**Background**
An operator of museums, clinics and office lobbies wants a wheeled reception guide robot with a 27-inch touch screen in its chest. It greets visitors, shows information, points the way and leads them there. The operator runs the robots itself and pays for their repairs. It needs 200 a year.

**Goals**
- Lead a visitor at 1 m/s over stone and carpet, up 5 degree ramps and over 10 mm door sills from a standing start on a dry floor.
- Turn round within a 750 mm circle, with its arms hanging.
- Run for 12 hours at a mean of 80 W, and recharge overnight at a dock or by cord.
- Point and wave with a lit arm on each side, independently. An arm goes from hanging to nearly upright in 2.5 s.
- Turn its head 40 degrees each way, and nod through 15 degrees in all.
- Let one technician change the battery and reach the wheel drives with the upper body in place.

**Constraints**
- At rest, at most 650 mm wide, 600 deep and 1650 high; at most 105 kg.
- The screen is a bought monitor, 372 x 634 x 45 mm, with VESA 100 threads.
- Visitors will lean on it: 100 N on the tip of a hanging arm, 100 N on the screen's upper edge and 150 N down on the head, without damage or tipping.
- No moving joint may pinch a hand with more than 75 N.
- It must stop short of descending stairs, also on a polished floor with a friction of 0.3.
- The stop button must cut every drive in two independent ways.
- Works cost of 8,000 euros at most, with tooling spread over three years.
- The maker is a service-robot firm with its own assembly hall, toolroom and electronics bench. It buys from regional firms for castings, machining, plastics, sheet metal, extrusions, printing, finishing and circuit boards.

**Design reasoning**

I start with what the robot must survive. At this size I expect about 90 kg, and I size thrust and stopping for 95. A 5 degree ramp then asks for 95 × 9.81 × sin 5° = 81 N. The sill asks for far more, so it sizes the running gear.

**Six contacts on an uneven floor**

Two driven wheels on the middle line let the robot turn about its own centre. The corners of its 530 mm base then sweep a 638 mm circle. With the driven wheels on the rear castors' line, 177 mm back, the front corners would sweep about 937 mm, so that layout is out.

Castors in front and behind keep it upright. The front pair carries about 258 N, or 286 N at 95 kg. An 80 mm castor against a 10 mm step then needs 286 × 26.5 / 30 = 253 N. A 60 mm castor would need 320 N, more than I can get. I choose 6.5-inch hub motors with built-in brakes: 12 N m peak each on an 82.5 mm radius gives 291 N together, and the rated 6 N m gives 145 N for ramps. A hub motor also saves a separate gearbox, wheel and bearing housing, which helps the cost.

Four castors and two rigid wheels would leave a tyre hanging at the foot of a ramp. Each wheel therefore moves 13 mm up and 10 mm down against a spring. A swing arm is the obvious choice, but a 100 mm arm pivoted at axle height would change the tyre's load by 85 × 82.5 / 100 = 70 N under braking. I let a milled aluminium carrier ride straight up and down on two 16 mm posts instead. The spring is 45 mm shorter when fitted and has 4.2 N/mm, so it gives about 189 N. With the weight of wheel and carrier, each tyre presses with 234 N.

The chassis is an 8 mm laser-cut base plate and an 8 mm deck, joined by four turned pillars. The battery lies low between them. Its 25.6 V × 42 Ah = 1075 Wh, nine tenths of it used, gives 968 Wh against the 960 Wh asked for. Lead-acid at about 35 Wh/kg would weigh some 31 kg where lithium iron phosphate weighs 10, and would break the mass limit.

**A body that leans with its screen**

The screen leans back 10 degrees. Two front uprights lean with it, so the flat screen plate lies directly on them; two rear uprights stand plumb. All are 25 x 25 x 2 steel tube, welded to laser-cut plates. If the front pair took the 100 N on the screen's edge alone, each would see 50 × 876 = 44 N m, or 34 MPa.

Tooling decides the skin. I estimate 100,000 euros for an injection mould of a torso cover nearly 0.9 m high. Over 600 robots that is about 170 euros for one cover of ten. Formed 3 mm ABS, routed and mostly painted, needs far cheaper tools. It asks for draft and generous corners, and its walls vary, so brackets have slots and the seams of torso and hood have strips behind them. The fin shells, head shells and visor are small and need bosses or exact edges, so they are moulded. Printed PA12 serves the lugs and lap strips, whose shapes follow the curved skin.

**An arm that someone will pull**

The arm is a flat paddle, a fin, with a lit rim. It weighs about 1 kg and reaches 336 mm from its pivot, so holding it level takes less than 9.81 × 0.168 = 1.65 N m. A gearmotor with a 2:1 gear pair behind it gives 4 N m rated and 5.5 peak.

The visitor's hand is the real load. 100 N sideways from a hand round the tip, centred 290 mm down the fin, bends the pivot with 29 N m. On an 8 mm gearbox shaft that is 577 MPa, so the fin can't hang on the gearbox. It gets its own hollow shaft, which also passes the light's lead. At the keyway I reckon with about 230 mm³ of section modulus, so 126 MPa in C45. The two 6002 bearings stand 21 mm apart and take about 1.4 kN each, half their static rating. The drive block hangs under the 4 mm shoulder plate, which sees 100 × 321 = 32 N m. Between the block's screw holes 63 mm of its width remain, so 192 MPa against 235. The fin's aluminium spine is 4 mm thick: a 3 mm one alone would reach about 227 MPa across its lower hub screws, above its yield.

The fin has no brake. At its torque limit it yields to about 16 N on the tip, and the absolute encoder keeps the angle. It swings parallel to the flank with some 15 mm between them, so that gap never closes. A hardened pin in an arc groove ends the travel.

**A neck with nowhere to bite**

Head pan uses the same gearmotor and pinion, on a larger hollow shaft. One drive type for three axes means one spare for the operator. With 2.6 kg inside a 150 mm radius, accelerating at 5 rad/s² takes 0.3 N m; 2 N m are rated.

For the nod, a bus servo sits in a bent aluminium yoke. I estimate that the head needs 0.5 N m, and set the limit to 1 N m. The neck swells into a ball about the tilt axis inside the head, which keeps their gap at about 2 mm. The wedge between chin and collar stays open. There, on a 50 mm lever, the servo presses with 20 N at its limit and 30 N at its stall torque of 1.5 N m, on a soft strip. A 150 N hand on the crown, 19 mm ahead of the axis, makes 2.9 N m. It overruns the servo and rests on a stop screw.

**Stopping, wiring and getting back in**

The brakes give 2 × 7 / 0.0825 = 170 N. From 1.2 m/s, with 0.1 s of delay, the robot stops in 0.52 m, or 0.61 m at a friction of 0.3. Two range sensors under the deck look 17 degrees down and see the floor about 790 mm ahead of the front castors. Reversing is held to 0.1 m/s, with drop sensors at the rear castors. In a turn on the spot the controller holds those castors to the same speed, so half a turn takes about 8 s.

The stop button drops two relays in series for fins, neck and head. For the wheels it opens the main relay and the driver's enable input. It has three contacts, one for each coil and one for the enable input, because a single contact for both coils could fail and hold both relays in. A small relay on the main coil's contact opens the precharge path round the main relay; without it the other relay, if it stuck, would still feed the drives. Motor power climbs one rear upright and most of the data the other. Head and fin leads run through the hollow shafts with slack to twist.

Assembly runs upward: wheel units, battery tray and castors on the base plate; deck and electronics; welded frame with its bench-built drives; screen, torso front and head; torso back and fins. The lower covers come last, so they also come off first. The battery slides out on its tray behind four cover screws and two bar screws. The front lower cover bares the wheel units once the scanner is let down. The upper cover's front, its band, and the wheel driver and power board under them need the torso off.

**Check against the brief**

- Size: met, 585 x 530 x 1500 mm at rest, or 580 deep with the rear castors moved back. Mass: met, about 90 kg.
- Speed: met, 1.2 m/s. Ramp: met, 145 N rated against 81, and the brakes hold 170. Carpet: to be tested; for rolling drag the rated thrust leaves (145 − 81) / 932 = 7% of the weight on a ramp, and 16% on the level.
- Sill: met by calculation on a dry floor, 253 N against 291. The tyres need a friction of about 0.54 to climb it, so on a wet floor it takes a run-up. With the rear castors moved back it is to be tested: at 95 kg the motors then have only 7% to spare, and the tyres need 271 / (2 × 234) = 0.58.
- Turning circle: met, 638 mm, or 714 with the rear castors moved back; the hanging fins sweep only about 588.
- Running time: met at 80 W with a new battery, with under 1% to spare; an aged one will eat into the tenth held back, and below 960 / 1075 = 89% of its capacity it misses the 12 hours. Either the pack must grow, or the operator must change it by then. Recharging: met, 42 Ah at 8 A takes about 5¼ hours by either inlet.
- Arms: met, 170 degrees at 90 deg/s in 1.9 s plus ramps. These may take 0.6 s, which asks for at most 1 × 0.336² × 1.57 / 0.6 = 0.3 N m beyond the weight. Head: met, 45 degrees each way and a 21 degree nod.
- Service: access is met for the battery and the wheel units, though not for their driver; one person handling the 10 kg battery is to be tested. Whether the driver may stay under the torso is a question for the operator.
- Monitor: met, on its VESA 100 threads.
- Hand on a fin: to be tested. By calculation the 4 mm spine carries it without help from the shells, at 227 × 9 / 16 = 128 MPa. Tipping isn't settled: sideways, with the castors turned inward, I get 90 × 9.81 × 136 / 835 = 144 N, but the lean on the springs changes that and is to be worked out.
- Hand on the screen: missed for want of reserve. The front castors lift at about 85 N and the robot rocks back within the wheels' travel. With the castors turned the worst way I expect it to tip at 105 to 120 N, a thin reserve. The early lift is the price of springs stiff enough for the sill. The rear castors must move 50 mm back, with the base round them: 90 × 9.81 × 50 / 1156 adds 38 N, the turning circle grows to 714 mm, and the front pair's load at 95 kg to about 307 N, so the sill asks for 307 × 26.5 / 30 = 271 N of the 291. Base plate, skirt and covers are square in plan, and have to be worked out anew for a base 50 mm longer.
- Hand on the head: the stop screw carries it, with 2.9 / 0.022 = 130 N on its 8 mm shoulder, and the load falls between the castors, so nothing tips; the shell is to be tested.
- Pinching: to be tested. At stall I reckon with 30 N at the front of the chin, but the force grows toward the sides, where the lever to the tilt axis is shorter. A servo with 3 N m at stall would pass 75 N below 40 mm. This one, with 1.5 N m, does so only below 20 mm. There a soft filler must close the wedge, which the model doesn't have yet, and those last 20 mm are to be tested with it.
- Stairs: to be tested; 0.61 m against 0.79 m ahead. Turning on the spot is weaker, because the drop sensors then run only 20 to 30 mm outside the rear castors. Such turns are therefore held to 0.1 m/s at those castors, where 0.1 s of delay takes 10 mm and braking at about 1.5 m/s² another 3.
- Stop button: met. The wheels lose the main relay and the driver's enable input; fins, neck and head lose two relays in series, each with its own contact in the button. If either relay sticks, the other still cuts them, the precharge path included.
- Cost: not costed. Formed covers, laser-cut plate, hub motors and the shared gearmotor serve it.

The model that follows doesn't have the rear castors moved back yet. Next:

1. Before release: work out the longer base, the sideways tipping and the filler at the neck, and test fin, screen, chin, stairs, stop button, the sill, carpet, the head's shell and the handling of the battery.
2. Also before release: cost the robot, and ask the operator about the driver and the battery's replacement.

design.py (build123d, millimetres) builds the pieces and their assembly, and ends with product, the parts list, where each made piece names the folder of its shop programs. Its other words: bodies: what moves as one, the first standing still; joins: how the copies of a body hold; joints: a tree, each at 0 in the pose drawn; stops: copies that meet at the end of a range; couples: gears, screws, belts and cables; rolls: how it runs on the floor; springs: their two ends; cables: drawn only; order: each copy with the way it comes from, and how far; show: about six seconds of the product at work; along: threaded on before the wire is fixed; yearly: how many are made in a year; spec: the ratings, loads, sizes and flows of such a product; drives: what moves each axis; tools: tool points with their payload. Part 1 of 4:

FILE: design.py
"""Reception guide robot: two hub-motor wheels, a 27 inch chest screen, two lit fins and a head that pans and nods."""
import functools
import math
from bisect import bisect

from build123d import *


# ---------------------------------------------------------------- sizes of the outside
WALL = 3  # formed ABS covers
SEAM = 0.5
BASE_DRAFT = 1.5  # the base's upright walls lean in
SKIRT_W, SKIRT_R, SKIRT_Z = 506, 123, 18
EDGE_W, EDGE_Z, EDGE_H, EDGE_END = 530, 18, 17, 95  # safety edge
LOWER_W, LOWER_R, LOWER_Z, LOWER_EDGE = 514, 127, 36, 12
SLOT_Z0, SLOT_Z1, SLOT_APEX, SLOT_SWEEP = 186, 230, -155, 25  # scanner slot and its V-shaped back wall
EYES_Z, EYES_PITCH, EYES_D, NOTCH_DEPTH = 162, 27, 10, 8  # three eyes: floor camera in front, dock receiver behind
LIGHT_X0, LIGHT_X1, LIGHT_Z, LIGHT_H = 140, 245, 111, 24
UPPER_W, UPPER_R, UPPER_Z, RING_H = 510, 125, 264, 33
SONAR_Z, SONAR_PITCH, SONAR_D, SONAR_CORNER, SONAR_SIDE_Y = 248, 26, 14, 33, -12
BAND_Z0, BAND_Z1, BAND_RISE, BAND_FOOT, BAND_LAP = 350, 384, 12, 320, 18  # heights at the front
BAND_W, BAND_BACK = 492, 113
FRONT_Y, BACK_Y, SHOULDER_Z = -255, 120, 1260
LEAN = 10  # of the screen and the torso's seam
FIN_Y, FIN_Z = 5, 1122
SCREEN_W, SCREEN_H, SCREEN_V, GLASS = 336, 598, -284, 110  # 27 inch, 16:9; V and GLASS in the chest's frame
GASKET_T = 2
GRILLE_Z, GRILLE_COLUMNS, GRILLE_ROWS, GRILLE_PITCH, GRILLE_D = 443, 31, 5, 6, 3
# z, half width, y of the front or back, half width of the flat, lean of the flank, fullness of the corner
FRONT_ROWS = [(300, 254, FRONT_Y, 129, 2, 0.71), (420, 255, FRONT_Y, 129, 2, 0.71), (475, 255, -252, 129, 2, 0.71), (570, 252, -232, 132, 2, 0.74),
              (700, 243, -206, 138, 2, 0.82), (820, 236, -183, 146, 2, 0.9), (1000, 234, -149, 154, 2, 1.0), (1170, 234, -117, 158, 2, 1.0)]
BACK_ROWS = [(*r[:2], BACK_Y, flat, lean, full) for r, (flat, lean, full) in zip(
    FRONT_ROWS, [(85, 8, 0.8), (85, 8, 0.8), (85, 8, 0.8), (85, 12, 0.8), (85, 20, 0.9), (85, 26, 1.0), (100, 16, 1.0), (120, 6, 1.0)])]
SHOULDER_RX, SHOULDER_RY, BACK_FALL = 84, 42, 13
FACET, FACET_AT, FACET_SPREAD = 8, 54, 18  # each shoulder is flattened to a slope: by so much, at this angle of its round, and so far each way
COLLAR_W, COLLAR_FRONT, COLLAR_BACK, COLLAR_TOP, COLLAR_CHIN, COLLAR_LIP, COLLAR_JAW = 188, -136, 26, 1267, 1222, 42, 40
LENS_Z, LENS_PITCH, DEPTH_PITCH, DEPTH_EYE = 1245, 20, 28, 12
NECK_D, NECK_Y, NECK_Z0 = 118, 10, 1262
HEAD_A, HEAD_C, HEAD_FRONT, HEAD_BACK, HEAD_Y, HEAD_Z, HEAD_WALL = 150, 113, 91, 125, -15, 1387, 2.8
HEAD_N, VISOR_A, VISOR_C, VISOR_N, VISOR_GAP, EYE_Z, EYE_D = 2.8, 140, 85, 3, 0.3, 1452, 8
SHUT_OFF = 3  # the visor's sides lean so much from the head's seam, where the mould's halves shut on each other
EAR_D, EAR_Y, EAR_TURN, EAR_DEPTH = 92, 15, 22, 10
FIN_R0, FIN_R1, FIN_LENGTH, FIN_HANG, FIN_WALL = 54, 37, 390, 8, 2.5
FIN_X, RIM_T, FIN_IN, FIN_OUT, FIN_OUT_TIP = 261, 10, 11, 21.5, 13  # FIN_X: the rim's inner face

# ---------------------------------------------------------------- sizes of the inside
PITCH = {3: 0.5, 4: 0.7, 5: 0.8, 6: 1, 8: 1.25, 10: 1.5}
CLEAR = {3: 3.4, 4: 4.5, 5: 5.5, 6: 6.6, 8: 9}
PLATE_W, PLATE_Z, PLATE_T, PLATE_BREAK = 490, 70, 8, 0.3  # the edges of its underside are broken so much
FLOOR = PLATE_Z + PLATE_T
WHEEL_R, WHEEL_W, WHEEL_X, AXLE_D, AXLE_FLATS = 82.5, 52, 200, 16, 12  # 6.5 inch hub motor
CARRIER_X, CARRIER_T, TONGUE_W, TONGUE_T = 150, 36, 40, 20  # each wheel rides straight up and down, so that neither thrust nor braking unloads it
BUMP, DROOP, STOP_D, STOP_T = 13, 10, 34, 3  # for a sill of 13, and for the foot of a 5 degree ramp, which asks for 8
GUIDE_Y, GUIDE_D, GUIDE_PILOT, GUIDE_THREAD, BUSH_D, BUSH_L, BUSH_PLAY, BRIDGE_T = 48, 16, 12, 16, 28, 70, 0.04, 6  # linear bearings LM16LUU
CARRIER_Z = FLOOR + STOP_T + DROOP
BRIDGE_Z = CARRIER_Z + BUSH_L + BUMP + STOP_T
SPRING_Z, SPRING_D, SPRING_WIRE, SPRING_COILS, SPRING_FREE, SPRING_SEAT = 106, 26, 2.8, 12, 118, 2
SPRING_FITTED = BRIDGE_Z + SPRING_SEAT - SPRING_Z
# The front castors carry 260 N, and climb the 10 mm sill from rest at a thrust of 230 N; the motors give 290, and the tyres pass 330 on a dry floor.
CASTORS = [(-142, -189), (142, -189), (-164, 177), (164, 177)]  # as far out as they can swivel inside the skirt
CASTOR_R, CASTOR_W, CASTOR_H, CASTOR_TRAIL, CASTOR_BOLTS, CASTOR_WELL = 40, 25, 103, 16, 22.5, 96
SEAT_T, SEAT_ARM, SEAT_POSTS = 8, 22, [(-49, 36), (53, -30), (-10, -60)]  # each castor reaches through the base plate to a seat on three spacers
SKIRT_SCREWS = [(x, y) for x in (-60, 60) for y in (-235, 235)]
PILLAR_X, PILLAR_Y, PILLAR_D, PILLAR_FLAT, PILLAR_FLAT_H = 100, 178, 20, 7, 6  # the rear pair
PILLARS = [(-62, -80), (62, -80), (-PILLAR_X, PILLAR_Y), (PILLAR_X, PILLAR_Y)]
COVER_POST, POST_D = (0, -124), 12
BATTERY, BATTERY_Y, STRAP_W, STRAP_BOLTS, STRAP_GAP, FELT_T = (174, 246, 136), 61, 120, (102, 40), 3, 2.5
TRAY_END, HANDLE_Z, HANDLE_W, HANDLE_OUT = 251, 88, 110, 42
BAR_Z, BAR_H, BAR_T, FOAM_T, FOAM_GAP = 135, 30, 5, 6, 4  # the bar presses the battery between two foam pads, squeezed by a third
BACK_SEAM, HOOD_SEAM, KERF = 108, 70, 1  # y where the base's covers part: lower cover and sonar ring, upper cover
SEAL_T, SEAL_H, SEAL_GAP = 4, 10, 2.7  # foam between band and upper cover, squeezed by a third
HOOD_LAP, HOOD_LAP_Z, TAPE_T, TAPE_GAP = 14, 304, 2, 1.35  # strip and foam under the hood's seam
FUSE_WAY = (156, 405, 4)  # width, top and corners of the notch in the band's back, under the hood
SCANNER_Y, SCANNER_Z, SCANNER_W, SCANNER_BOLTS, STAND_BOLTS = -192, 132, 60, (22, 20), (47, 16)
DROPS, DROP_BODY, DROP_EARS = [(121, 232, 180), (228.5, 147, -80)], (24, 13, 14), 17  # drop sensors behind and outboard of each rear castor: x, y, heading of the lead
LOOK_X, LOOK_Y, LOOK_Z, LOOK_DIP, LOOK_SPLAY = 124, -168, 246, 17, 8  # stair sensors: they see the floor 790 ahead of the front castors
LOOK_BODY, LOOK_BOLTS, LOOK_TRIM, LOOK_FEET = (32, 18, 12), 12, 3, [(-22, 6), (-22, 26)]  # LOOK_TRIM: degrees each way in which they are set
PLATE_WAYS, PLATE_WAY_D = [(70, -208), (-124, 122), (124, 122)], 18
# cable ways with edge trim: centres, and width, height and corner radius
WAYS = {"side": ([(-188, -20), (188, -20)], (60, 110, 20)), "rear": ([(-160, 140), (160, 140)], (70, 70, 20)),
        "rack": ([(0, 540), (0, 1055)], (110, 44, 20)), "shoulder": ([(-62, 5), (62, 5)], (26, 44, 10))}
CLAMP_ZS = (550, 640, 930)  # cable clamps on the rear uprights
GATE_TAB = (3.5, 2.4)  # on a light lens: how far it stands in from the end, and its thickness
CONTACT_X, CONTACT_Z, PAD_T, EDGE_LEAD_X = 30, 115, 3, 30
DECK_OUTLINE, DECK_Z, DECK_T = [(180, -228), (247, -140), (247, 135), (140, 247)], 267, 8
DECK = DECK_Z + DECK_T
DRIVER_Y, DRIVER_BOLTS, CONVERTER_Y, CONVERTER_BOLTS = -150, (30, 70), 187, (60, 22)
RESISTOR_AT, RESISTOR_BOLTS = (168, -180), [(0, -31), (0, 31)]
BOARD_T, BOARD_LIFT = 1.6, 8
POWER_BOARD, POWER_Y, CHASSIS_BOARD, CHASSIS_Y, BODY_BOARD, BODY_Z = (146, 110), -12, (130, 90), 94, (130, 90), 978
TAB_H, TAB_Y, TAB_BOLTS, TAB_LAP, TAB_T = 17, 231, 10, 11, 4  # brackets of the base's covers; at a seam one takes a screw from each side
TABS = {"lower": ([BACK_SEAM], 107), "ring": ([BACK_SEAM], 100), "upper": ([HOOD_SEAM, 10], 40)}  # y on the flanks, the seam first; x on the back
RING_PLAY = 0.4  # the sonar ring's halves slide in past their brackets
STAY_X, STAY_Y, STAY_BOLTS, STAY_HEEL = 214, -122, 10, 20  # brackets of the band
PANEL_X, PANEL_Y, PANEL_Z, PANEL_HOLE, BUTTON_Z = 102, 243, 304, 22.5, 1118  # 22 mm panel fittings
PANEL_WELL, PANEL_FEET = 36, (26, -17)  # main switch and charge socket stand on the deck, sunk behind holes in the hood
BUTTONS = {"stop": 45, "reset": -5, "release": -45}
TUBE, TUBE_WALL, FRAME_X, REAR_Y, FOOT_T, FOOT_BOLTS = 25, 2, 97, 62.5, 8, [(129, -126), (129, 25)]
MONITOR, VESA, MOUNT_T = (372, 634, 45), 100, 3  # VESA 100, M4
MOUNT_W = GLASS - MONITOR[2]
LUGS = {"upper": (201, -110), "lower": (211, -590)}
LAP, LAP_T, LAP_SCREW, LAP_END = 15, 3, 8, 45  # strips behind the torso's seam: width to each side, the screws' distance from it, x of their ends under the neck
LAPS = {"lower": (0.17, 0.53, [0.2]), "upper": (0.532, 0.87, [0.6, 0.84]), "shoulder": (1, 2, [])}  # ends and screws, as s of the torso's skin
SPEAKER_U, SPEAKER_V, SPEAKER_EARS = 48, -712, 28
RACK_Y, RACK_Z0, RACK_Z1, RACK_T = REAR_Y - TUBE / 2, 490, 1105, 4
PC_Z, PC_BOLTS, NAV_Z, NAV_BOLTS, PLUG_L = 680, (68, 55), 870, (68, 40), 30  # 65 between the computers, for plugs and bends
SOCKET_X, SOCKET_Z, SOCKET_D = 46, 1092, 12  # where the head's two leads plug in
BACK_X, BACK_ZS, HATCH_ZS, FAN_X, FAN_Z, FAN_BOLTS = 72, (503, 1092), (570, 1020), 33, 950, 25
SHELF_Z, SHELF_T, SHELF_FRONT = 1156, 4, -49  # shoulder plate; its front edge stays 5 clear of the monitor
MODULE, PINION, WHEEL, BACKLASH = 1, 28, 56, 0.08
CENTRES = MODULE * (PINION + WHEEL) / 2
GEARBOX_D, GEARBOX_L, GEARBOX_PILOT, GEARBOX_PCD, MOTOR_W, MOTOR_L, MOTOR_SHAFT, WEB_T = 36, 37, 22, 28, 42, 58, 8, 8  # NEMA 17
BLOCK_FOOT, BLOCK_STEP, BLOCK_TOP = 34, 23, 64
KEY_W, KEY_L, KEY_SUNK, KEY_ROOM = 5, 14, 3, 2.3  # DIN 6885 A 5 x 5 x 14
BEARING_GRIP, HUB_THREAD, DOWEL_D, FIN_DOWELS = 0.02, 12, 4, [(-22, -6), (22, -6)]
DOWEL_SLOT, SPINE_SLOT = 1, 2  # these slots are so much longer than wide
# shaft, bearing outside, width, flange, ring, block thickness and width, thread pitch, neck of the shaft, its bore, hub;
# the stop pin, its radius and its swing each way; its holes in the wheel, one for each hand; the slotted nut: its name, outside, face, height, slots
DRIVES = {"fin": dict(d=15, outside=32, width=9, flange=2, ring=20, thick=26, wide=56, pitch=1, neck=20, bore=7, hub_d=56, hub_z=36, hub_l=20,
                      pin=5, stop_r=21.5, swing=105, pins=(-78, 78), km="KM2", nut=(25, 21, 5, 4), bolts=(14, 14), feet=[(-17, -13), (17, -13)]),
          "neck": dict(d=25, outside=37, width=7, flange=1.5, ring=29, thick=40, wide=70, pitch=1.5, neck=30, bore=17, hub_d=72, hub_z=63, hub_l=24,
                       pin=4, stop_r=22.5, swing=50, pins=(0,), km="KM5", nut=(38, 32, 7, 5), bolts=(14, 26), feet=[(-28, -25), (28, -25), (-28, 12), (28, 12)])}
FIN_BLOCK_X, FIN_SCREWS, SPINE_T = 201, (39, -45, -165, -290), 4  # the pinions turn about 5 clear of the torso's back
RIM_W, RIB_W, STRIP_W, STRIP_T, STRIP_GROOVE = 8, 20, 5, 2, (3, 5.5)  # the LED strip lines the rim, in a groove across its ribs
POD_X, POD_Z, POD_Y, POD_FEET, COLLAR_WALL = 56, 1243, -49, (48, -33), 2.5
TILT_Y, TILT_Z, YOKE_X, CHEEK_X, SHEET_T, CRADLE_Z, CRADLE_TOP = 4, 1345, 42, 46, 3, 1305, 1405
YOKE_Z = SHELF_Z + SHELF_T + sum(DRIVES["neck"][size] for size in ("thick", "hub_z", "hub_l"))
NOD, NOD_OVERRUN, NOD_STOP_R, TILT_PIN = (-6, 15), 2, 22, 8  # the controller's range; the stop screw meets so much further on
BALL_R, BALL_HALF, BALL_RIM, BALL_SLOPE, DRUM_WALL, DRUM_SCREW = 89, 68, 24, 6, 2.5, 44  # the neck's ball; its rim lies so far under the tilt axis
NECK_OPENING = [72, 67, 65, 67, 72, 80, 87]  # radii about the tilt axis, seen from below, every 30 degrees from chin to nape
GUARD_W, GUARD_T = 7, 2  # soft strip under the chin's rim
SERVO_BOLTS, HORN_BOLTS = [(y, z) for y in (-12, 12) for z in (22, 40)], [(-8, 0), (8, 0), (0, -8), (0, 8)]
BOSS_X, CRADLE_YS, FACE_FOOT_Y, FACE_Y, FACE_TOP = 74, (TILT_Y - 10, TILT_Y + 10), -50, -74, 1473
DISPLAY_Z, DISPLAY_BOLTS, EYE_BOLTS, USB_HUB_Z = 1385, (75, 40), 11, 1430
MIC_Y, MIC_D, MIC_T, MIC_R, MIC_PORT, MIC_DUCT, MIC_FOAM = -38, 58, 6, 24, 2, 6, 3
VISOR_GATE_X, VISOR_GATE_Y, VISOR_GATE = 128, -46, (2.2, 8)  # the end of the visor's gate tab, and its section
VISOR_LAND, FRAME_LAP, FRAME_LEDGE = 0.8, 5, 7  # the visor's blunt inner edge; its frame reaches so far behind the shell and behind the visor
HEAD_PILLARS, PILLAR_HALF, TONGUE_H, TOWER_ROOT = [(-116, -16), (116, -16), (-92, 60), (92, 60)], 60, 3, 1

CHEST = Pos(0, FIN_Y, FIN_Z) * Rot(90 - LEAN, 0, 0)  # x across, y up the screen, z out of the screen
HEAD = Pos(0, HEAD_Y, HEAD_Z)
COLLAR_UNDER = Plane.XY.moved(Pos(0, COLLAR_FRONT, COLLAR_CHIN) * Rot(180 - COLLAR_LIP, 0, 0))
SIDES = {-1: "right", 1: "left"}  # the robot's own
MIN, MAX, MID = Align.MIN, Align.MAX, Align.CENTER
UP, DOWN = (MID, MID, MIN), (MID, MID, MAX)
ABOVE, BELOW = (0, 0, 1), (0, 0, -1)


def sin(a): return math.sin(math.radians(a))
def cos(a): return math.cos(math.radians(a))
def tan(a): return math.tan(math.radians(a))
def chest(x, y, z): return (CHEST.inverse() * Pos(x, y, z)).position
def seam_y(z): return FIN_Y + (z - FIN_Z) * tan(LEAN)
def both(x, y): return [(-x, y), (x, y)]
def four(x, y, y0=0): return [(sx * x, y0 + sy * y) for sy in (-1, 1) for sx in (-1, 1)]


def waist(z):
    """The plane of the band, z high at the front."""
    return Plane((0, FRONT_Y, z), x_dir=(1, 0, 0), z_dir=(0, -sin(BAND_RISE), cos(BAND_RISE)))


# ---------------------------------------------------------------- sculpted bodies; inset moves the skin inward
def smooth(rows, z):
    """The row at z, on curves through the given rows that never overshoot them."""
    k = min(max(bisect([r[0] for r in rows], z) - 1, 0), len(rows) - 2)
    rate = lambda i: [(q - p) / (rows[i + 1][0] - rows[i][0]) for p, q in zip(rows[i], rows[i + 1])]
    slope = lambda i: [2 * p * q / (p + q) if p * q > 0 else 0 for p, q in zip(rate(max(i - 1, 0)), rate(min(i, len(rows) - 2)))]
    h = rows[k + 1][0] - rows[k][0]
    t = (z - rows[k][0]) / h
    return [(1 + 2 * t) * (1 - t) ** 2 * a + t * (1 - t) ** 2 * h * p + t * t * (3 - 2 * t) * b + t * t * (t - 1) * h * q
            for a, b, p, q in zip(rows[k], rows[k + 1], slope(k), slope(k + 1))]


def conic(t, start, corner, end, fullness):
    weights = (1 - t) ** 2, 2 * fullness * t * (1 - t), t * t
    return [sum(w * p[i] for w, p in zip(weights, (start, corner, end))) / sum(weights) for i in (0, 1)]


def inward(skin, s, t, inset):
    """The point (s, t) of a skin, moved along its normal; t runs anticlockwise and s upward."""
    e = 1e-4
    normal = (skin(s, t + e) - skin(s, t - e)).cross(skin(s + e, t) - skin(s - e, t)).normalized()
    return skin(s, t) - normal * inset


def torso_skin(side, s, t):
    """s: 0 to 1 up the trunk, 1 to 2 over the shoulder; t: 0 at the seam to 1 at the flat. side: -1 front, 1 back."""
    rows = BACK_ROWS if side > 0 else FRONT_ROWS
    z0, z1, turn = rows[0][0], rows[-1][0], 90 * max(s - 1, 0)
    _, half, far, flat, lean, fullness = smooth(rows, z0 + (z1 - z0) * min(s, 1))
    z, roll = z0 + (z1 - z0) * min(s, 1) + (SHOULDER_Z - z1) * sin(turn), 1 - cos(turn)
    far += SHOULDER_RY * roll + (z - z1) * tan(LEAN) * (s > 1) if side < 0 else -SHOULDER_RY * roll
    half, flat, depth = half - SHOULDER_RX * roll, flat - SHOULDER_RX * 0.6 * roll, abs(far - seam_y(z))
    half -= FACET * math.exp(-((turn - FACET_AT) / FACET_SPREAD) ** 2)
    x, d = conic(t, (half, 0), (half - depth * tan(lean), depth), (flat, depth), fullness)
    return chest(x, seam_y(z) + side * d, z - d * tan(BACK_FALL) * (side > 0))


@functools.cache
def torso_body(side, inset=0):
    """The front or back half in the chest's frame; it runs a little past the seam."""
    levels = [k / 23 for k in range(22)] + [0.945, 0.972, 0.99] + [1 + k / 9 for k in range(1, 10)]
    rings = []
    for s in levels:
        right = [inward(lambda a, b: torso_skin(side, a, b), s, -0.09 + 1.09 * k / 12, inset * side) for k in range(13)]
        if s == 0:
            floor = Plane(torso_skin(side, 0, 0), z_dir=(torso_skin(side, 0, 1) - torso_skin(side, 0, 0)).cross(Vector(1, 0, 0)))
            right = [p.project_to_plane(floor) for p in right]
        left = [Vector(-p.X, p.Y, p.Z) for p in right[::-1]]
        rings.append(Wire([Edge.make_spline(right, parameters=list(range(13))), Edge.make_line(right[-1], left[0]),
                           Edge.make_spline(left, parameters=list(range(13))), Edge.make_line(left[-1], right[0])]))
    return Solid.make_loft(rings)


def screen_recess(inset=0):
    """The bevelled recess round the screen, with its long ramp at the foot."""
    rise, side, foot = 32, 42, 104
    with BuildPart(mode=Mode.PRIVATE) as recess:
        for h in (-inset, rise):
            wide, low = ((h * run + inset * math.hypot(run, rise)) / rise for run in (side, foot))
            with BuildSketch(Plane.XY.offset(GLASS + GASKET_T + WALL + h)):
                with Locations((0, SCREEN_V + (wide - low) / 2)):
                    RectangleRounded(SCREEN_W + 6 + 2 * wide, SCREEN_H + 6 + wide + low, 13 + wide)
        loft(ruled=True)
    return recess.part


def tray(width, radius, z0, z1, edge, inset=0, below=0, shift=0):
    """A rounded square that tapers up from z0 to a rounded edge at z1."""
    grow = below * tan(BASE_DRAFT) - inset
    with BuildPart(mode=Mode.PRIVATE) as body:
        with BuildSketch(Plane.XY.offset(z0 - below)):
            with Locations((0, shift)):
                RectangleRounded(width + 2 * grow, width + 2 * grow, radius + grow)
        extrude(amount=z1 - z0 + below - inset, taper=BASE_DRAFT)
        fillet(body.edges().group_by(Axis.Z)[-1], edge - inset)
    return body.part


@functools.cache
def lower_body(inset=0, below=0):
    """The lower base cover: a tray, the hump that closes the slot behind the scanner, and the notch of the floor camera."""
    grow = below * tan(BASE_DRAFT) - inset
    with BuildPart(mode=Mode.PRIVATE) as hump:
        with BuildSketch(Plane.XY.offset(LOWER_Z - below)) as plan:
            RectangleRounded(LOWER_W + 2 * grow, LOWER_W + 2 * grow, LOWER_R + grow)
            apex = SLOT_APEX - 4 - grow / cos(SLOT_SWEEP)
            Polygon((0, apex), (300, apex + 300 * tan(SLOT_SWEEP)), (300, 300), (-300, 300), (-300, apex + 300 * tan(SLOT_SWEEP)), align=None, mode=Mode.INTERSECT)
            fillet(plan.vertices().filter_by_position(Axis.Y, -300, 0), 40 + grow)
        extrude(amount=SLOT_Z1 - LOWER_Z + below - inset, taper=BASE_DRAFT)
        fillet(hump.edges().group_by(Axis.Z)[-1], 6 - inset)
    with BuildPart(mode=Mode.PRIVATE) as notch:
        for y, flare in ((-LOWER_W / 2 - 5, 18), (-LOWER_W / 2 + 35, -22)):
            with BuildSketch(Plane.XZ.offset(-y)) as section:
                Polygon((-40, 155), (40, 155), (100, 230), (-100, 230), align=None)
                offset(amount=flare * 0.6 + inset * 1.17, kind=Kind.INTERSECTION)
        loft(ruled=True)
        add(tray(LOWER_W, LOWER_R, LOWER_Z, SLOT_Z0 + 0.1, LOWER_EDGE, inset, 0, NOTCH_DEPTH), mode=Mode.SUBTRACT)
    with BuildPart(mode=Mode.PRIVATE) as body:
        add(tray(LOWER_W, LOWER_R, LOWER_Z, SLOT_Z0, LOWER_EDGE, inset, below))
        add(notch.part, mode=Mode.SUBTRACT)
        split(bisect_by=Plane.XZ.offset(-20))
        add(hump.part)
    return body.part


def ring_body(inset=0, below=0):
    """The sonar ring, upside down as it is formed."""
    return tray(UPPER_W, UPPER_R, 0, RING_H, 7, inset, below)


def square_point(t, half, radius):
    """Point and outward direction on a rounded square; t counts its corners and sides, anticlockwise from the right rear corner."""
    k, f = int(t // 2), t % 2
    turn = Rot(0, 0, 90 * k)
    way = Vector(cos(90 * f), sin(90 * f)) if f <= 1 else Vector(0, 1)
    centre = Vector((half - radius) * (1 if f <= 1 else 3 - 2 * f), half - radius)
    return (turn * Pos(centre + way * radius)).position, (turn * Pos(way)).position


def upper_skin(s, t):
    """s: 0 to 1 up the wall, 1 to 2 over the edge, which is tight at the front and swells into a dome at the back."""
    p, way = square_point(t % 8, UPPER_W / 2, UPPER_R)
    swell = min(max((p.Y + 110) / 365, 0), 1)
    swell = swell * swell * (3 - 2 * swell)
    across, high, turn = 7 + 96 * swell, 7 + 112 * swell, 90 * max(s - 1, 0)
    rim = BAND_Z0 + (p.Y - across * way.Y - FRONT_Y) * tan(BAND_RISE) - high
    z = UPPER_Z + (rim - UPPER_Z) * min(s, 1) + high * sin(turn)
    q = p - way * (across * (1 - cos(turn)) + (z - UPPER_Z) * tan(BASE_DRAFT))
    roof = BAND_Z0 + (q.Y - FRONT_Y) * tan(BAND_RISE) - rim - high
    return Vector(q.X, q.Y, z + roof * sin(turn) ** 2)


@functools.cache
def upper_body(inset=0, below=0):
    def ring(s):
        points = [[inward(upper_skin, s, k + j / 8, inset - (s == 0) * below * tan(BASE_DRAFT)) for j in range(9)] for k in range(8)]
        if s == 0:
            points = [[Vector(p.X, p.Y, UPPER_Z - below) for p in run] for run in points]
        if s == 2:
            points = [[p.project_to_plane(waist(BAND_Z0).offset(-inset)) for p in run] for run in points]
        return Wire([Edge.make_spline(run, parameters=list(range(9))) for run in points])
    foot, edge = ring(0), [ring(1 + k / 10) for k in range(11)]
    return Solid(Shell([Face(foot), *Shell.make_loft([foot, edge[0]], ruled=True).faces(), *Shell.make_loft(edge).faces(), Face(edge[-1])]))


def band_plan(z, inset=0, rise=0):
    """The outline of the band on a plane that is z high at the front and rises by so many degrees."""
    off = lambda y: inset + (z - BAND_Z0 + (y - FRONT_Y) * tan(rise)) * tan(BASE_DRAFT)
    half, waist_y, flat = BAND_W / 2, -UPPER_W / 2 + UPPER_R, 82
    curve, front = lambda t: Vector(*conic(t, (half, waist_y), (half - 30, BAND_BACK), (flat, BAND_BACK), 0.8)), off(-half) - half
    back = [curve(t) - (curve(t + 1e-4) - curve(t - 1e-4)).cross(Vector(0, 0, 1)).normalized() * off(curve(t).Y) for t in (0.08 + 0.92 * k / 10 for k in range(11))]
    with BuildSketch(mode=Mode.PRIVATE) as plan:
        with BuildLine():
            Line((0, front), (-waist_y, front))
            corner = JernArc((-waist_y, front), (1, 0), half + waist_y - off(waist_y), 90)
            Spline(corner @ 1, *back, tangents=((0, 1), (-1, 0)))
            Line(back[-1], (0, BAND_BACK - off(BAND_BACK)))
            mirror(about=Plane.YZ)
        make_face()
    return plan.sketch


def band_wall(inset=0, below=0):
    with BuildPart(mode=Mode.PRIVATE) as wall:
        loft([Pos(0, 0, z) * band_plan(z, inset) for z in (BAND_FOOT - below, 520)], ruled=True)
    return wall.part


@functools.cache
def band_body(inset=0, below=0):
    with BuildPart(mode=Mode.PRIVATE) as body:
        add(band_wall(inset, below))
        split(bisect_by=waist(BAND_Z1 + BAND_LAP).offset(-inset), keep=Keep.BOTTOM)
        fillet(body.faces().filter_by(lambda f: f.normal_at().Z > 0.9)[0].edges(), 5 - inset)
    return body.part


def head_ring(turn, inset, blend=0):
    """A level section of the head: a full pebble in front, rounder behind, with draft from the seam; blend rounds that ridge off."""
    rise = abs(sin(turn)) ** (2 / HEAD_N)
    size, z = cos(turn) ** (2 / HEAD_N) - 0.015 * math.hypot(rise, blend), math.copysign(rise, turn) * (HEAD_C - inset)
    halves = []
    for way, depth, n in ((-1, HEAD_FRONT, 3), (1, HEAD_BACK, 2.2)):
        reach = lambda a: size * (abs(cos(a)) ** n + abs(sin(a)) ** n) ** (-1 / n)
        halves.append([((HEAD_A - inset) * reach(a) * cos(a) * way, (depth - inset) * reach(a) * sin(a) * way, z) for a in range(0, 180, 10)])
    return Wire([Edge.make_spline(halves[1][9:] + halves[0] + halves[1][:9], periodic=True, parameters=list(range(37)))])


HEAD_TURNS = (0, 2.5, 7, 13, 20, 28, 37, 46, 55, 64, 72, 78.5, 83.5, 87)


@functools.cache
def head_body(inset=0):
    """The upper half of the head, from its seam."""
    return Solid.make_loft([head_ring(a, inset) for a in HEAD_TURNS])


@functools.cache
def face_body(inset=0):
    """Both halves in one smooth skin, for the visor."""
    return Solid.make_loft([head_ring(a, inset, 0.1) for a in sorted({way * a for a in HEAD_TURNS[:10] for way in (-1, 1)})])


def seam_plug(inset, z0, z1, draft):
    """The head's outline at its seam, from z0 to z1, where it is draft further in."""
    return Solid.make_loft([level(z0) * head_ring(0, inset), level(z1) * head_ring(0, inset + draft)], ruled=True)


def visor_point(turn, y, play):
    """On the outline of the face's opening, which has draft toward the front."""
    a, c = (size - play + (y + 48) * tan(1) for size in (VISOR_A, VISOR_C))
    reach = (abs(cos(turn)) ** VISOR_N + abs(sin(turn)) ** VISOR_N) ** (-1 / VISOR_N)
    return Vector(a * reach * cos(turn), y, c * reach * sin(turn))


def visor_prism(play=0):
    """The face's opening."""
    def outline(y):
        points = [visor_point(turn, y, play) for turn in range(10, 180, 10)]
        half = points[0].X + points[0].Z * tan(SHUT_OFF)
        arch = Edge.make_spline([(half, y, 0), *points, (-half, y, 0)], tangents=[(-sin(SHUT_OFF), 0, way * cos(SHUT_OFF)) for way in (1, -1)], scale=False)
        return Wire([arch, arch.rotate(Axis.Y, 180)])
    return Solid.make_loft([outline(-110), outline(-20)], ruled=True)


def face_cone(play):
    """Rays from the head's middle through the opening's outline on the inner skin; they cross the wall nearly square."""
    def on_skin(turn):
        hit = lambda y: min((p for p, _ in face_body(HEAD_WALL).find_intersection_points(Axis(visor_point(turn, y, play), (0, 1, 0)))), key=lambda p: p.Y)
        return hit(hit(-HEAD_FRONT).Y)
    points = [on_skin(turn) for turn in range(-90, 270, 5)]
    return Solid.make_loft([Wire([Edge.make_spline([p * (y / p.Y) for p in points], periodic=True)]) for y in (-110, -20)], ruled=True)


def ear_prism(diameter, side=1):
    way = (side * cos(EAR_TURN), sin(EAR_TURN), 0)
    return Solid.make_cylinder(diameter / 2, 80, Plane(Vector(0, EAR_Y, 0) + Vector(way) * 100, x_dir=(0, 0, -1), z_dir=way))


def fin_outline(inset=0, r0=FIN_R0, r1=FIN_R1):
    """A tapered paddle that hangs from its pivot toward -y."""
    span = FIN_LENGTH - FIN_R0 - FIN_R1
    a = math.degrees(math.asin((r0 - r1) / span))
    top, tip = ((r0 - inset) * cos(a), -(r0 - inset) * sin(a)), ((r1 - inset) * cos(a), -span - (r1 - inset) * sin(a))
    with BuildSketch(mode=Mode.PRIVATE) as outline:
        with BuildLine():
            ThreePointArc(top, (0, r0 - inset), (-top[0], top[1]))
            Line((-top[0], top[1]), (-tip[0], tip[1]))
            ThreePointArc((-tip[0], tip[1]), (0, -span - r1 + inset), tip)
            Line(tip, top)
        make_face()
    return outline.sketch


@functools.cache
def fin_body(high, high_tip, crown, inset=0):
    """Half a fin over its rim: so high at the pivot and at the tip, rounded off over crown."""
    rings = []
    for turn in range(0, 91, 10):
        slope = math.degrees(math.atan((high - high_tip) * sin(turn) / (FIN_LENGTH - FIN_R0 - FIN_R1)))
        rings.append(Pos(0, 0, (high - inset) * sin(turn)) * Rot(slope, 0, 0) * fin_outline(inset + (crown - inset) * (1 - cos(turn)) + 1.5 * sin(turn)).wire())
    return Solid.make_loft(rings)


@functools.cache
def collar_body(inset=0):
    """The camera pod in front of the neck, with a lip that looks down."""
    with BuildPart(mode=Mode.PRIVATE) as body:
        with BuildSketch(Plane.XY.offset(COLLAR_TOP - 80)) as plan:
            with Locations((0, COLLAR_FRONT + inset)):
                Trapezoid(COLLAR_W - 2 * inset, COLLAR_BACK - COLLAR_FRONT - 2 * inset, 95, align=(MID, MIN))
            fillet(plan.vertices().group_by(Axis.Y)[0], 38 - inset)
            fillet(plan.vertices().group_by(Axis.Y)[-1], 14 - inset)
        extrude(amount=80 - inset)
        fillet(body.edges().group_by(Axis.Z)[-1], 7 - inset)
        with BuildSketch(Plane(COLLAR_UNDER.location * Rot(-90, 0, 0))):
            with Locations((0, inset)):
                RectangleRounded(COLLAR_W - 2 * inset, 300, COLLAR_JAW - inset, align=(MID, MIN))
        jaw = extrude(amount=200, both=True, mode=Mode.INTERSECT).shell()
        under = lambda p: jaw.distance_to(p) < 1e-3 and p.Z > COLLAR_TOP - 79
        fillet(body.edges().filter_by(lambda e: under(e @ 0.5) and not (e.geom_type == GeomType.LINE and abs((e % 0).X) < 0.01)), 5 - inset)
    return body.part


def fin_frame(side, x):
    """On the fin's axis, x from the middle: z points outward, -y down the fin."""
    return Pos(side * x, FIN_Y, FIN_Z) * Rot(-FIN_HANG, 0, 0) * Plane((0, 0, 0), x_dir=(0, side, 0), z_dir=(side, 0, 0)).location


# ---------------------------------------------------------------- features that many pieces share
def facing(point, way, x_dir=None):
    """A place whose z points along way."""
    return Plane(point, x_dir=x_dir, z_dir=way).location


def holes(where, points, diameter, depth):
    with Locations(where):
        with Locations(*points):
            Cylinder(diameter / 2, depth, align=DOWN, mode=Mode.SUBTRACT)


def blind_threads(where, points, size, depth):
    """Tapped so deep, drilled three pitches deeper."""
    r, floor = round(size - PITCH[size], 1) / 2, -depth - 3 * PITCH[size]
    with BuildPart(mode=Mode.PRIVATE) as tool:
        revolve(half_section([(0, 0), (size / 2, 0), (size / 2, -depth), (r, -depth), (r, floor), (0, floor - r * tan(31))]), Axis.Z)
    with Locations(where):
        with Locations(*points):
            add(tool.part, mode=Mode.SUBTRACT)


def half_section(points):
    with BuildSketch(Plane.XZ, mode=Mode.PRIVATE) as section:
        with BuildLine():
            Polyline(*points, close=True)
        make_face()
    return section.sketch


def bent_section(plane, points, thickness):
    """Sheet that lies to the left of a line, with an inside radius of one thickness at each bend."""
    points = [Vector(p) for p in points]
    ways = [(b - a).normalized() for a, b in zip(points, points[1:])]
    left = [Vector(-w.Y, w.X) for w in ways]
    other = [p + (a + b) * (thickness / (1 + a.dot(b))) for p, a, b in zip(points, left[:1] + left, left + left[-1:])]
    turns = [a.cross(b).Z > 0 for a, b in zip(ways, ways[1:])]
    with BuildSketch(plane, mode=Mode.PRIVATE) as section:
        with BuildLine():
            FilletPolyline(*points, radius=[thickness * (1 + turn) for turn in turns])
            FilletPolyline(*other, radius=[thickness * (2 - turn) for turn in turns])
            Line(points[0], other[0])
            Line(points[-1], other[-1])
        make_face()
    return section.sketch


def rounded_polygon(points, radius):
    with BuildSketch(mode=Mode.PRIVATE) as shape:
        with BuildLine():
            Polyline(*points, close=True)
        make_face()
        fillet(shape.vertices(), radius)
    return shape.sketch


def mirrored(points):
    """The whole outline from its right half."""
    return points + [(-x, y) for x, y in points[::-1]]


def level(z): return Pos(0, 0, z)
def corners(size): return four(size[0] / 2 - 5, size[1] / 2 - 5)
def around(centre, points): return [(centre[0] + x, centre[1] + y) for x, y in points]
def pin_spot(kind, angle): return DRIVES[kind]["stop_r"] * sin(angle), -DRIVES[kind]["stop_r"] * cos(angle)
def plan_of(places, points): return [tuple((place * Pos(*p)).position)[:2] for place in places for p in points]
def three_eyes(y=0): return [(k * EYES_PITCH, y) for k in (-1, 0, 1)]


def cable_ways(*names):
    for centres, size in map(WAYS.get, names):
        with Locations(*centres):
            RectangleRounded(*size, mode=Mode.SUBTRACT)


def base_wall(width, z0, turn, x, z, draft=BASE_DRAFT):
    """On the outside of a cover's back wall, turned about z: x along the wall, z pointing out."""
    return Rot(0, 0, turn) * facing((x, width / 2 - (z - z0) * tan(draft), z), (0, cos(draft), sin(draft)), (1, 0, 0))


def back_wall(x, z, y=BACK_Y):
    return facing((x, y, z), (0, 1, 0), (-1, 0, 0))


def tab_wall(ring, turn, x):
    """On the outside of a base cover, at the middle hole of a bracket; those of the sonar ring hang under the deck."""
    if ring == "ring":
        return base_wall(UPPER_W, SLOT_Z1 + RING_H, turn, x, DECK_Z - TAB_H, -BASE_DRAFT) * Rot(0, 0, 180)
    width, foot, plate = (LOWER_W, LOWER_Z, FLOOR) if ring == "lower" else (UPPER_W, UPPER_Z, DECK)
    return base_wall(width, foot, turn, x, plate + TAB_H)


def flanks(ring, ys): return [tab_wall(ring, 90 * side, side * y) for y in ys for side in SIDES]
def backs(ring): return [tab_wall(ring, 0, side * TABS[ring][1]) for side in SIDES]
def tab_places(ring): return [wall * level(-RING_PLAY * (ring == "ring")) * TAB_HOLE.inverse() for wall in flanks(ring, TABS[ring][0]) + backs(ring)]


def cover_screws(ring, half):
    """Of a cover's front (-1) or back (1)."""
    seam, *more = TABS[ring][0]
    return flanks(ring, [seam + half * TAB_LAP]) + (backs(ring) if half > 0 else flanks(ring, more))


def sonar_spots():
    """Front, both front corners, both flanks and the back."""
    flat = lambda turn, x: base_wall(UPPER_W, SLOT_Z1 + RING_H, turn, x, SONAR_Z, -BASE_DRAFT)
    centre = UPPER_W / 2 - UPPER_R
    corner = lambda side: Pos(side * centre, -centre) * Rot(0, 0, 180 + side * SONAR_CORNER) * Pos(0, -centre) * flat(0, 0)
    return [corner(-1), flat(180, 0), corner(1), flat(-90, -SONAR_SIDE_Y), flat(0, 0), flat(90, SONAR_SIDE_Y)]  # the back pair


def inner_opening():
    """For pillars and cables, where the lower cover and the sonar ring meet."""
    return rounded_polygon(mirrored([(62, -104), (128, -70), (128, 198)]), 20)


def light_prism(side):
    with BuildPart(mode=Mode.PRIVATE) as prism:
        with BuildSketch(Plane.XZ.offset(150)):
            with Locations((side * (LIGHT_X0 + LIGHT_X1) / 2, LIGHT_Z)):
                SlotOverall(LIGHT_X1 - LIGHT_X0, LIGHT_H)
        extrude(amount=120)
    return prism.part


NOTCH = Pos(0, NOTCH_DEPTH) * base_wall(LOWER_W, LOWER_Z, 180, 0, EYES_Z)
TAB_HOLE = Pos(0, -TAB_Y, -DECK) * tab_wall("upper", 0, 0)
DOCK_EYES, CONTACTS = (base_wall(LOWER_W, LOWER_Z, 0, 0, z) for z in (EYES_Z, CONTACT_Z))  # y points down
RING = level(SLOT_Z1 + RING_H) * Rot(0, 180, 0)
BAND_ROOF = waist(BAND_Z1 + BAND_LAP).location * Pos(0, (STAY_Y + 16 - FRONT_Y) / cos(BAND_RISE))
LIGHT_R = LOWER_R - (LIGHT_Z - LOWER_Z) * tan(BASE_DRAFT)
LIGHT_CENTRE = LOWER_W / 2 - LOWER_R
SEATS = [Pos(x, y, CASTOR_H + SEAT_T / 2) * Rot(180 * (y < 0), 180 * (x < 0), 0) for x, y in CASTORS]
DROP_SPOTS = {side: [facing((side * x, y, PLATE_Z), BELOW, (side * cos(a), sin(a), 0)) for x, y, a in DROPS] for side in SIDES}
LOOKOUTS = [Pos(side * LOOK_X, LOOK_Y, DECK_Z) * Rot(0, 0, side * LOOK_SPLAY) for side in SIDES]  # under the deck, over each stair sensor's eye
LOOK_EYE = facing((0, 0, LOOK_Z - DECK_Z), (0, -cos(LOOK_DIP), -sin(LOOK_DIP)), (1, 0, 0))
LOOK_SEAT = LOOK_EYE * facing((-LOOK_BODY[2] / 2, 0, -LOOK_BODY[0] / 2), (1, 0, 0), (0, 0, 1))  # the sensor's flank, x along its beam


# ---------------------------------------------------------------- chassis
def make_base_plate():
    with BuildPart() as plate:
        with BuildSketch():
            RectangleRounded(PLATE_W, PLATE_W, 115)
            with Locations(*both(WHEEL_X, 0)):
                RectangleRounded(WHEEL_W + 12, 2 * WHEEL_R + 14, 8, mode=Mode.SUBTRACT)
            with Locations(*both(CARRIER_X, 0)):
                RectangleRounded(76, TONGUE_W + 16, 8, mode=Mode.SUBTRACT)
            with Locations((0, SCANNER_Y - SCANNER_W / 2 - 3)):
                RectangleRounded(SCANNER_W + 16, 85, 3, align=(MID, MIN), mode=Mode.SUBTRACT)  # the scanner comes out downward
            with Locations(*PLATE_WAYS):
                Circle(PLATE_WAY_D / 2, mode=Mode.SUBTRACT)
            with Locations(*CASTORS):
                Circle(CASTOR_WELL / 2, mode=Mode.SUBTRACT)
            RectangleRounded(100, 70, 20, mode=Mode.SUBTRACT)  # the battery tray covers it
        extrude(amount=PLATE_T)
        for points, diameter in ((plan_of(SEATS, SEAT_POSTS) + four(*STRAP_BOLTS, BATTERY_Y), 6), (plan_of(DROP_SPOTS[-1] + DROP_SPOTS[1], both(DROP_EARS, 0)), 3),
                                 (SKIRT_SCREWS + four(*STAND_BOLTS, SCANNER_Y) + plan_of(tab_places("lower"), both(TAB_BOLTS, 0)), 4),
                                 (PILLARS, CLEAR[8]), ([COVER_POST], CLEAR[4]), (four(CARRIER_X, GUIDE_Y), GUIDE_PILOT)):  # the last are H7, and align the wheels
            holes(level(PLATE_T), points, diameter, PLATE_T)
    return plate.part


def make_castor_seat():
    """Origin in its middle; turned over, it serves the other hand."""
    with BuildPart() as seat:
        with BuildSketch():
            RectangleRounded(2 * CASTOR_BOLTS + 20, 2 * CASTOR_BOLTS + 20, 10)
            for x, y in SEAT_POSTS:
                SlotCenterPoint((x / 2, y / 2), (x, y), SEAT_ARM)
        extrude(amount=SEAT_T / 2, both=True)
        holes(level(SEAT_T / 2), four(CASTOR_BOLTS, CASTOR_BOLTS), 6, SEAT_T)
        holes(level(SEAT_T / 2), SEAT_POSTS, CLEAR[6], SEAT_T)
    return seat.part


def carrier_outline():
    low, half = CARRIER_Z - WHEEL_R, GUIDE_Y + CARRIER_T / 2
    with BuildSketch(mode=Mode.PRIVATE) as outline:
        Polygon(*mirrored([(TONGUE_W / 2, -17), (TONGUE_W / 2, low), (half, low), (half, low + BUSH_L)]), align=None)
        fillet(outline.vertices().filter_by_position(Axis.X, -TONGUE_W, TONGUE_W), 8)
    return outline.sketch


def notch(width, top, radius):
    """Open toward -y, past the tongue's end."""
    return rounded_polygon(mirrored([(width / 2, -27), (width / 2, top)]), radius)


def axle_slot(): return notch(AXLE_FLATS + 0.1, AXLE_D / 2, 3.5)
def nut_room(): return notch(TONGUE_W + 16, 19, 8)


CARRIER_TOP = facing((0, CARRIER_Z + BUSH_L - WHEEL_R, 0), (0, 1, 0), (1, 0, 0))
SPRING_POCKET = (SPRING_D + 1.5, CARRIER_Z + BUSH_L - SPRING_Z)


def make_wheel_carrier():
    """Origin on the axle, y up, z toward the robot's middle. The axle's flats sit in the slot of the tongue."""
    with BuildPart() as carrier:
        extrude(carrier_outline(), CARRIER_T / 2, both=True)
        extrude(level(CARRIER_T / 2) * nut_room(), CARRIER_T - TONGUE_T, dir=BELOW, mode=Mode.SUBTRACT)
        extrude(axle_slot(), CARRIER_T, both=True, mode=Mode.SUBTRACT)
        holes(CARRIER_TOP, both(GUIDE_Y, 0), BUSH_D + BUSH_PLAY, BUSH_L)  # the bearings are bonded with retaining compound: a tight seat would pinch their balls
        chamfer(carrier.edges().filter_by(GeomType.CIRCLE).group_by(Axis.Y)[-1], 0.5)
        holes(CARRIER_TOP, [(0, 0)], *SPRING_POCKET)
    return carrier.part


GUIDE_POST = [(GUIDE_PILOT / 2 - 0.5, 0.5 - PLATE_T), (GUIDE_PILOT / 2 - 0.01, 1 - PLATE_T), (GUIDE_PILOT / 2 - 0.01, 0), (GUIDE_D / 2, 0),
              (GUIDE_D / 2, BRIDGE_Z - FLOOR - 1), (GUIDE_D / 2 - 1, BRIDGE_Z - FLOOR)]


def make_guide_post():
    """From ground shafting, h6; its pilot stands in the base plate."""
    foot, top = GUIDE_POST[0][1], GUIDE_POST[-1][1]
    with BuildPart() as post:
        revolve(half_section([(0, foot), *GUIDE_POST, (0, top)]), Axis.Z)
        for end in (level(top), level(foot) * Rot(180, 0, 0)):
            blind_threads(end, [(0, 0)], 6, GUIDE_THREAD)
    return post.part


def make_wheel_bridge():
    """Ties the two posts together and takes the spring; its seat is uppermost."""
    with BuildPart() as bridge:
        with BuildSketch():
            RectangleRounded(CARRIER_T, 2 * GUIDE_Y + CARRIER_T, 8)
        extrude(amount=BRIDGE_T)
        holes(level(BRIDGE_T), [(0, -GUIDE_Y), (0, GUIDE_Y)], CLEAR[6], BRIDGE_T)
        holes(level(BRIDGE_T), [(0, 0)], SPRING_D + 1, SPRING_SEAT)
    return bridge.part


def make_wheel_spring():  # 4.2 N/mm, 188 N as fitted and 234 N under the tyre; its coils are drawn as a tube
    with BuildPart() as spring:
        Cylinder(SPRING_D / 2, SPRING_FITTED, align=UP)
        Cylinder(SPRING_D / 2 - SPRING_WIRE, SPRING_FITTED, align=UP, mode=Mode.SUBTRACT)
    return spring.part


POSTS = {"pillar": (PILLAR_D, DECK_Z - FLOOR, 8, 20), "cover": (POST_D, SLOT_Z1 - WALL - FLOOR, 4, 12), "back": (POST_D, BACK_Y - WALL - RACK_Y, 4, 12)}


def post(diameter, length, size, depth):
    with BuildPart() as bar:
        Cylinder(diameter / 2, length, align=UP)
        chamfer(bar.edges().filter_by(GeomType.CIRCLE), 0.5)
        for end in (level(length), Rot(180, 0, 0)):
            blind_threads(end, [(0, 0)], size, depth)
    return bar.part


BAR_THREAD = facing((0, PILLAR_D / 2, BAR_Z - FLOOR), (0, 1, 0))


def make_pillar():
    with BuildPart() as pillar:
        add(post(*POSTS["pillar"]))
        holes(BAR_THREAD, [(0, 0)], 6, PILLAR_D)  # the rear pair carries the battery bar
        with Locations((0, PILLAR_FLAT, 0)):
            Box(PILLAR_D, PILLAR_D, PILLAR_FLAT_H, align=(MID, MIN, MIN), mode=Mode.SUBTRACT)  # the battery tray turns that hole to the back by this flat
    return pillar.part


def make_cover_post(): return post(*POSTS["cover"])
def make_back_post(): return post(*POSTS["back"])


def make_battery_tray():
    """The battery slides on it from the back up to the lip. Its ears place and clock the rear pillars."""
    lip, half, toe, ear = -BATTERY[1] / 2 - FOAM_GAP - 2, BATTERY[0] / 2, STRAP_BOLTS[0] + 8, PILLAR_X + 16
    pillar_y, end = PILLAR_Y - BATTERY_Y, TRAY_END - BATTERY_Y
    with BuildPart() as pan:
        extrude(bent_section(Plane.YZ, [(lip, BAR_H + 12), (lip, 0), (end, 0)], 2), ear, both=True)
        with BuildSketch():
            add(rounded_polygon(mirrored([(half, lip - 10), (half, -STRAP_W / 2), (toe, -STRAP_W / 2), (toe, STRAP_W / 2), (half, STRAP_W / 2),
                                          (half, pillar_y - 16), (ear, pillar_y - 16), (ear, pillar_y + 16), (half, pillar_y + 16), (half, end)]), 4))
        extrude(amount=50, dir=(0, 0, 1), mode=Mode.INTERSECT)
        with BuildSketch():
            with Locations(*both(PILLAR_X, pillar_y)):
                Circle(PILLAR_D / 2 + 0.15)
            with Locations((0, pillar_y + PILLAR_FLAT + 0.15)):
                Rectangle(2 * ear, PILLAR_D, align=(MID, MIN), mode=Mode.SUBTRACT)
        extrude(amount=2, mode=Mode.SUBTRACT)
        holes(level(2), four(*STRAP_BOLTS), CLEAR[6], 2)
    return pan.part

def make_battery_strap():
    """A hoop whose felt pads leave the battery 0.5 of play."""
    half, high, toe = BATTERY[0] / 2 + STRAP_GAP, BATTERY[2] + STRAP_GAP, STRAP_BOLTS[0] + 8
    with BuildPart() as strap:
        extrude(bent_section(Plane.XZ, [(-toe, 0), (-half, 0), (-half, high), (half, high), (half, 0), (toe, 0)], 2), STRAP_W / 2, both=True)
        holes(level(2), four(*STRAP_BOLTS), CLEAR[6], 2)
    return strap.part


def make_battery_bar():
    with BuildPart() as bar:
        with BuildSketch():
            RectangleRounded(2 * PILLAR_X + 20, BAR_H, 5)
            with Locations(*both(PILLAR_X, 0)):
                SlotCenterToCenter(2, CLEAR[6], mode=Mode.SUBTRACT)
        extrude(amount=BAR_T)
    return bar.part


def make_scanner_stand():
    """Its feet lie under the base plate."""
    half, high, toe = 33, SCANNER_Z - PLATE_Z, STAND_BOLTS[0] + 9
    with BuildPart() as stand:
        extrude(bent_section(Plane.XZ, [(-toe, 0), (-half, 0), (-half, high), (half, high), (half, 0), (toe, 0)], 2), 28, both=True)
        holes(level(2), four(*STAND_BOLTS), CLEAR[4], 2)
        holes(level(high + 2), four(*SCANNER_BOLTS), CLEAR[3], 2)
    return stand.part


def make_deck():
    brackets = plan_of(tab_places("upper") + tab_places("ring"), both(TAB_BOLTS, 0)) + plan_of(LOOKOUTS, LOOK_FEET) + [p for c in both(PANEL_X, PANEL_Y) for p in around(c, both(*PANEL_FEET))]
    with BuildPart() as deck:
        with BuildSketch():
            add(rounded_polygon(mirrored(DECK_OUTLINE), 12))
            cable_ways("side", "rear")
            for y, (width, depth) in ((POWER_Y, POWER_BOARD), (CHASSIS_Y, CHASSIS_BOARD)):
                with Locations((0, y)):
                    RectangleRounded(width - 36, depth - 36, 15, mode=Mode.SUBTRACT)
        extrude(amount=DECK_T, dir=ABOVE)
        for points, diameter in ((PILLARS, CLEAR[8]), ([p for spot in FOOT_BOLTS for p in both(*spot)], 8),
                                 (brackets + four(*DRIVER_BOLTS, DRIVER_Y) + four(*CONVERTER_BOLTS, CONVERTER_Y) + around(RESISTOR_AT, RESISTOR_BOLTS), 4),
                                 ([p for c in both(STAY_X, STAY_Y - STAY_HEEL) for p in around(c, both(STAY_BOLTS, 0))], 4),
                                 (around((0, POWER_Y), corners(POWER_BOARD)) + around((0, CHASSIS_Y), corners(CHASSIS_BOARD)), 3)):
            holes(level(DECK_T), points, diameter, DECK_T)
    return deck.part


def make_cover_tab():
    """Stands on the base plate or the deck, or hangs under the deck, against a cover's wall, and leans with it."""
    wall = lambda z: UPPER_W / 2 - WALL - (z + DECK - UPPER_Z) * tan(BASE_DRAFT) - TAB_Y
    with BuildPart() as tab:
        extrude(bent_section(Plane.YZ, [(-9, 0), (wall(0), 0), (wall(27), 27)], TAB_T), 18, both=True)
        with BuildSketch():
            with Locations(*both(TAB_BOLTS, 0)):
                SlotCenterToCenter(3, CLEAR[4], rotation=90)  # set to the formed wall
        extrude(amount=TAB_T, mode=Mode.SUBTRACT)
        holes(TAB_HOLE, [(0, 0), *both(TAB_LAP, 0)], 4, 8)
    return tab.part


def make_band_stay():
    roof = Pos(0, -STAY_Y, -DECK) * BAND_ROOF * level(-WALL - TAB_T)
    tip = (roof * Pos(0, 9)).position
    with BuildPart() as stay:
        extrude(bent_section(Plane.YZ, [(-STAY_HEEL - 8, 0), (0, 0), (0, tip.Z - tip.Y * tan(BAND_RISE)), (tip.Y, tip.Z)], TAB_T), 18, both=True)
        holes(level(TAB_T), both(STAY_BOLTS, -STAY_HEEL), CLEAR[5], TAB_T)  # wide, to set the band in its opening
        holes(roof * level(TAB_T + 1), both(STAY_BOLTS, 0), 4, TAB_T + 2)
    return stay.part


def make_panel_bracket():
    """Carries the main switch or the charge socket, so that the hood comes off without a lead."""
    high = PANEL_Z - DECK
    with BuildPart() as bracket:
        extrude(bent_section(Plane.YZ, [(PANEL_FEET[1] - 7, 0), (0, 0), (0, high + 21)], WALL), PANEL_FEET[0] + 7, both=True)
        holes(level(WALL), both(*PANEL_FEET), CLEAR[4], WALL)
        holes(back_wall(0, high, 0), [(0, 0)], PANEL_HOLE, WALL)
    return bracket.part


def make_sensor_bracket():
    """Hangs under the deck. A stair sensor turns about its front screw until it reads the right range to the floor, and both screws clamp it."""
    leg = -LOOK_BODY[2] / 2
    with BuildPart() as bracket:
        extrude(Pos(0, LOOK_BODY[0] / 2) * bent_section(Plane.XZ, [(leg, LOOK_Z - DECK_Z - 6), (leg, 0), (LOOK_FEET[0][0] - 8, 0)], 2), LOOK_BODY[0] / 2 + 2, both=True)
        holes(level(0), LOOK_FEET, CLEAR[4], 2)
        holes(LOOK_SEAT, [(LOOK_BOLTS, 0)], CLEAR[3], 2)
        with BuildSketch(LOOK_SEAT * Pos(LOOK_BOLTS, 0)):
            SlotArc(Edge.make_circle(2 * LOOK_BOLTS, start_angle=180 - LOOK_TRIM, end_angle=180 + LOOK_TRIM), CLEAR[3])
        extrude(amount=-2, mode=Mode.SUBTRACT)
    return bracket.part


def make_contact_pad():
    """Backs the battery cover under the contacts' nuts."""
    with BuildPart() as pad:
        with BuildSketch():
            RectangleRounded(2 * CONTACT_X + 48, 44, 12)
        extrude(amount=PAD_T)
        holes(level(PAD_T), both(CONTACT_X, 0), CLEAR[6], PAD_T)
    return pad.part


CONTACT = [(2.4, -20), (3, -19.4), (3, 0), (14, 0), (14, 1), (13, 2)]


def make_charge_contact():
    with BuildPart() as stud:
        revolve(half_section([(0, CONTACT[0][1]), *CONTACT, (0, CONTACT[-1][1])]), Axis.Z)
    return stud.part


# ---------------------------------------------------------------- covers of the base
def skirt_body(inset=0, below=0): return tray(SKIRT_W, SKIRT_R, SKIRT_Z, PLATE_Z, 6, inset, below)
def edge_lead(turn): return base_wall(SKIRT_W, SKIRT_Z, turn, -EDGE_LEAD_X, EDGE_Z + EDGE_H / 2)


def skirt_opening():  # for wheels and castors
    with BuildSketch(mode=Mode.PRIVATE) as opening:
        RectangleRounded(PLATE_W - 10, PLATE_W - 10, 110)
        with Locations((0, -PLATE_W / 2), (0, PLATE_W / 2)):
            RectangleRounded(144, 40, 6, mode=Mode.SUBTRACT)  # tongues for the screws
        fillet([v for v in opening.vertices() if abs(v.X) < 100 and abs(v.Y) > PLATE_W / 2 - 6], 4)
    return opening.sketch


def look_window(spot):
    """In the sonar ring's floor, where a beam leaves it."""
    floor = SLOT_Z1 + WALL / 2
    with BuildSketch(RING.inverse() * spot * Pos(0, (floor - LOOK_Z) / tan(LOOK_DIP), floor - DECK_Z), mode=Mode.PRIVATE) as window:
        SlotOverall(54, 10, rotation=90)
    return window.sketch


def ring_opening():
    """With a notch that slides past the screw of the cover post."""
    with BuildSketch(mode=Mode.PRIVATE) as opening:
        add(inner_opening())
        SlotCenterPoint((0, COVER_POST[1] + 20), COVER_POST, 12)
    return opening.sketch


def cover_half(whole, ring, half, place=Location()):
    """Each of the base's covers has a front (-1) and a back (1)."""
    with BuildPart() as cover:
        add(whole)
        split(bisect_by=Plane(back_wall(0, 0, TABS[ring][0][0] + half * KERF / 2)), keep=Keep.TOP if half > 0 else Keep.BOTTOM)
        for wall in cover_screws(ring, half):
            holes(place.inverse() * wall * level(1), [(0, 0)], CLEAR[4], 6)
    return cover.part


def scanner_opening(): return rounded_polygon(mirrored([(SCANNER_W / 2 + 2, SCANNER_Y + s * (SCANNER_W / 2 + 2)) for s in (-1, 1)]), 8)


def make_skirt():
    with BuildPart() as skirt:
        add(skirt_body())
        add(skirt_body(WALL, 2), mode=Mode.SUBTRACT)
        extrude(level(PLATE_Z - 10) * skirt_opening(), 20, dir=(0, 0, 1), mode=Mode.SUBTRACT)
        holes(level(PLATE_Z), SKIRT_SCREWS, CLEAR[4], WALL)
        for turn in (0, 180):
            holes(edge_lead(turn) * level(1), [(0, 0)], 6, 6)
    return skirt.part


@functools.cache
def lower_shell():
    with BuildPart(mode=Mode.PRIVATE) as shell:
        add(lower_body())
        add(lower_body(WALL, 2), mode=Mode.SUBTRACT)
        extrude(level(SLOT_Z1 - 10) * inner_opening(), 20, dir=(0, 0, 1), mode=Mode.SUBTRACT)
    return shell.part


def make_lower_cover():
    with BuildPart() as cover:
        add(cover_half(lower_shell(), "lower", -1))
        extrude(level(SLOT_Z0 - 10) * scanner_opening(), 20, dir=(0, 0, 1), mode=Mode.SUBTRACT)
        for side in (-1, 1):
            add(light_prism(side), mode=Mode.SUBTRACT)
        holes(level(SLOT_Z1), [COVER_POST], CLEAR[4], WALL)
        holes(NOTCH * level(1), three_eyes(), EYES_D + 0.2, 6)
    return cover.part
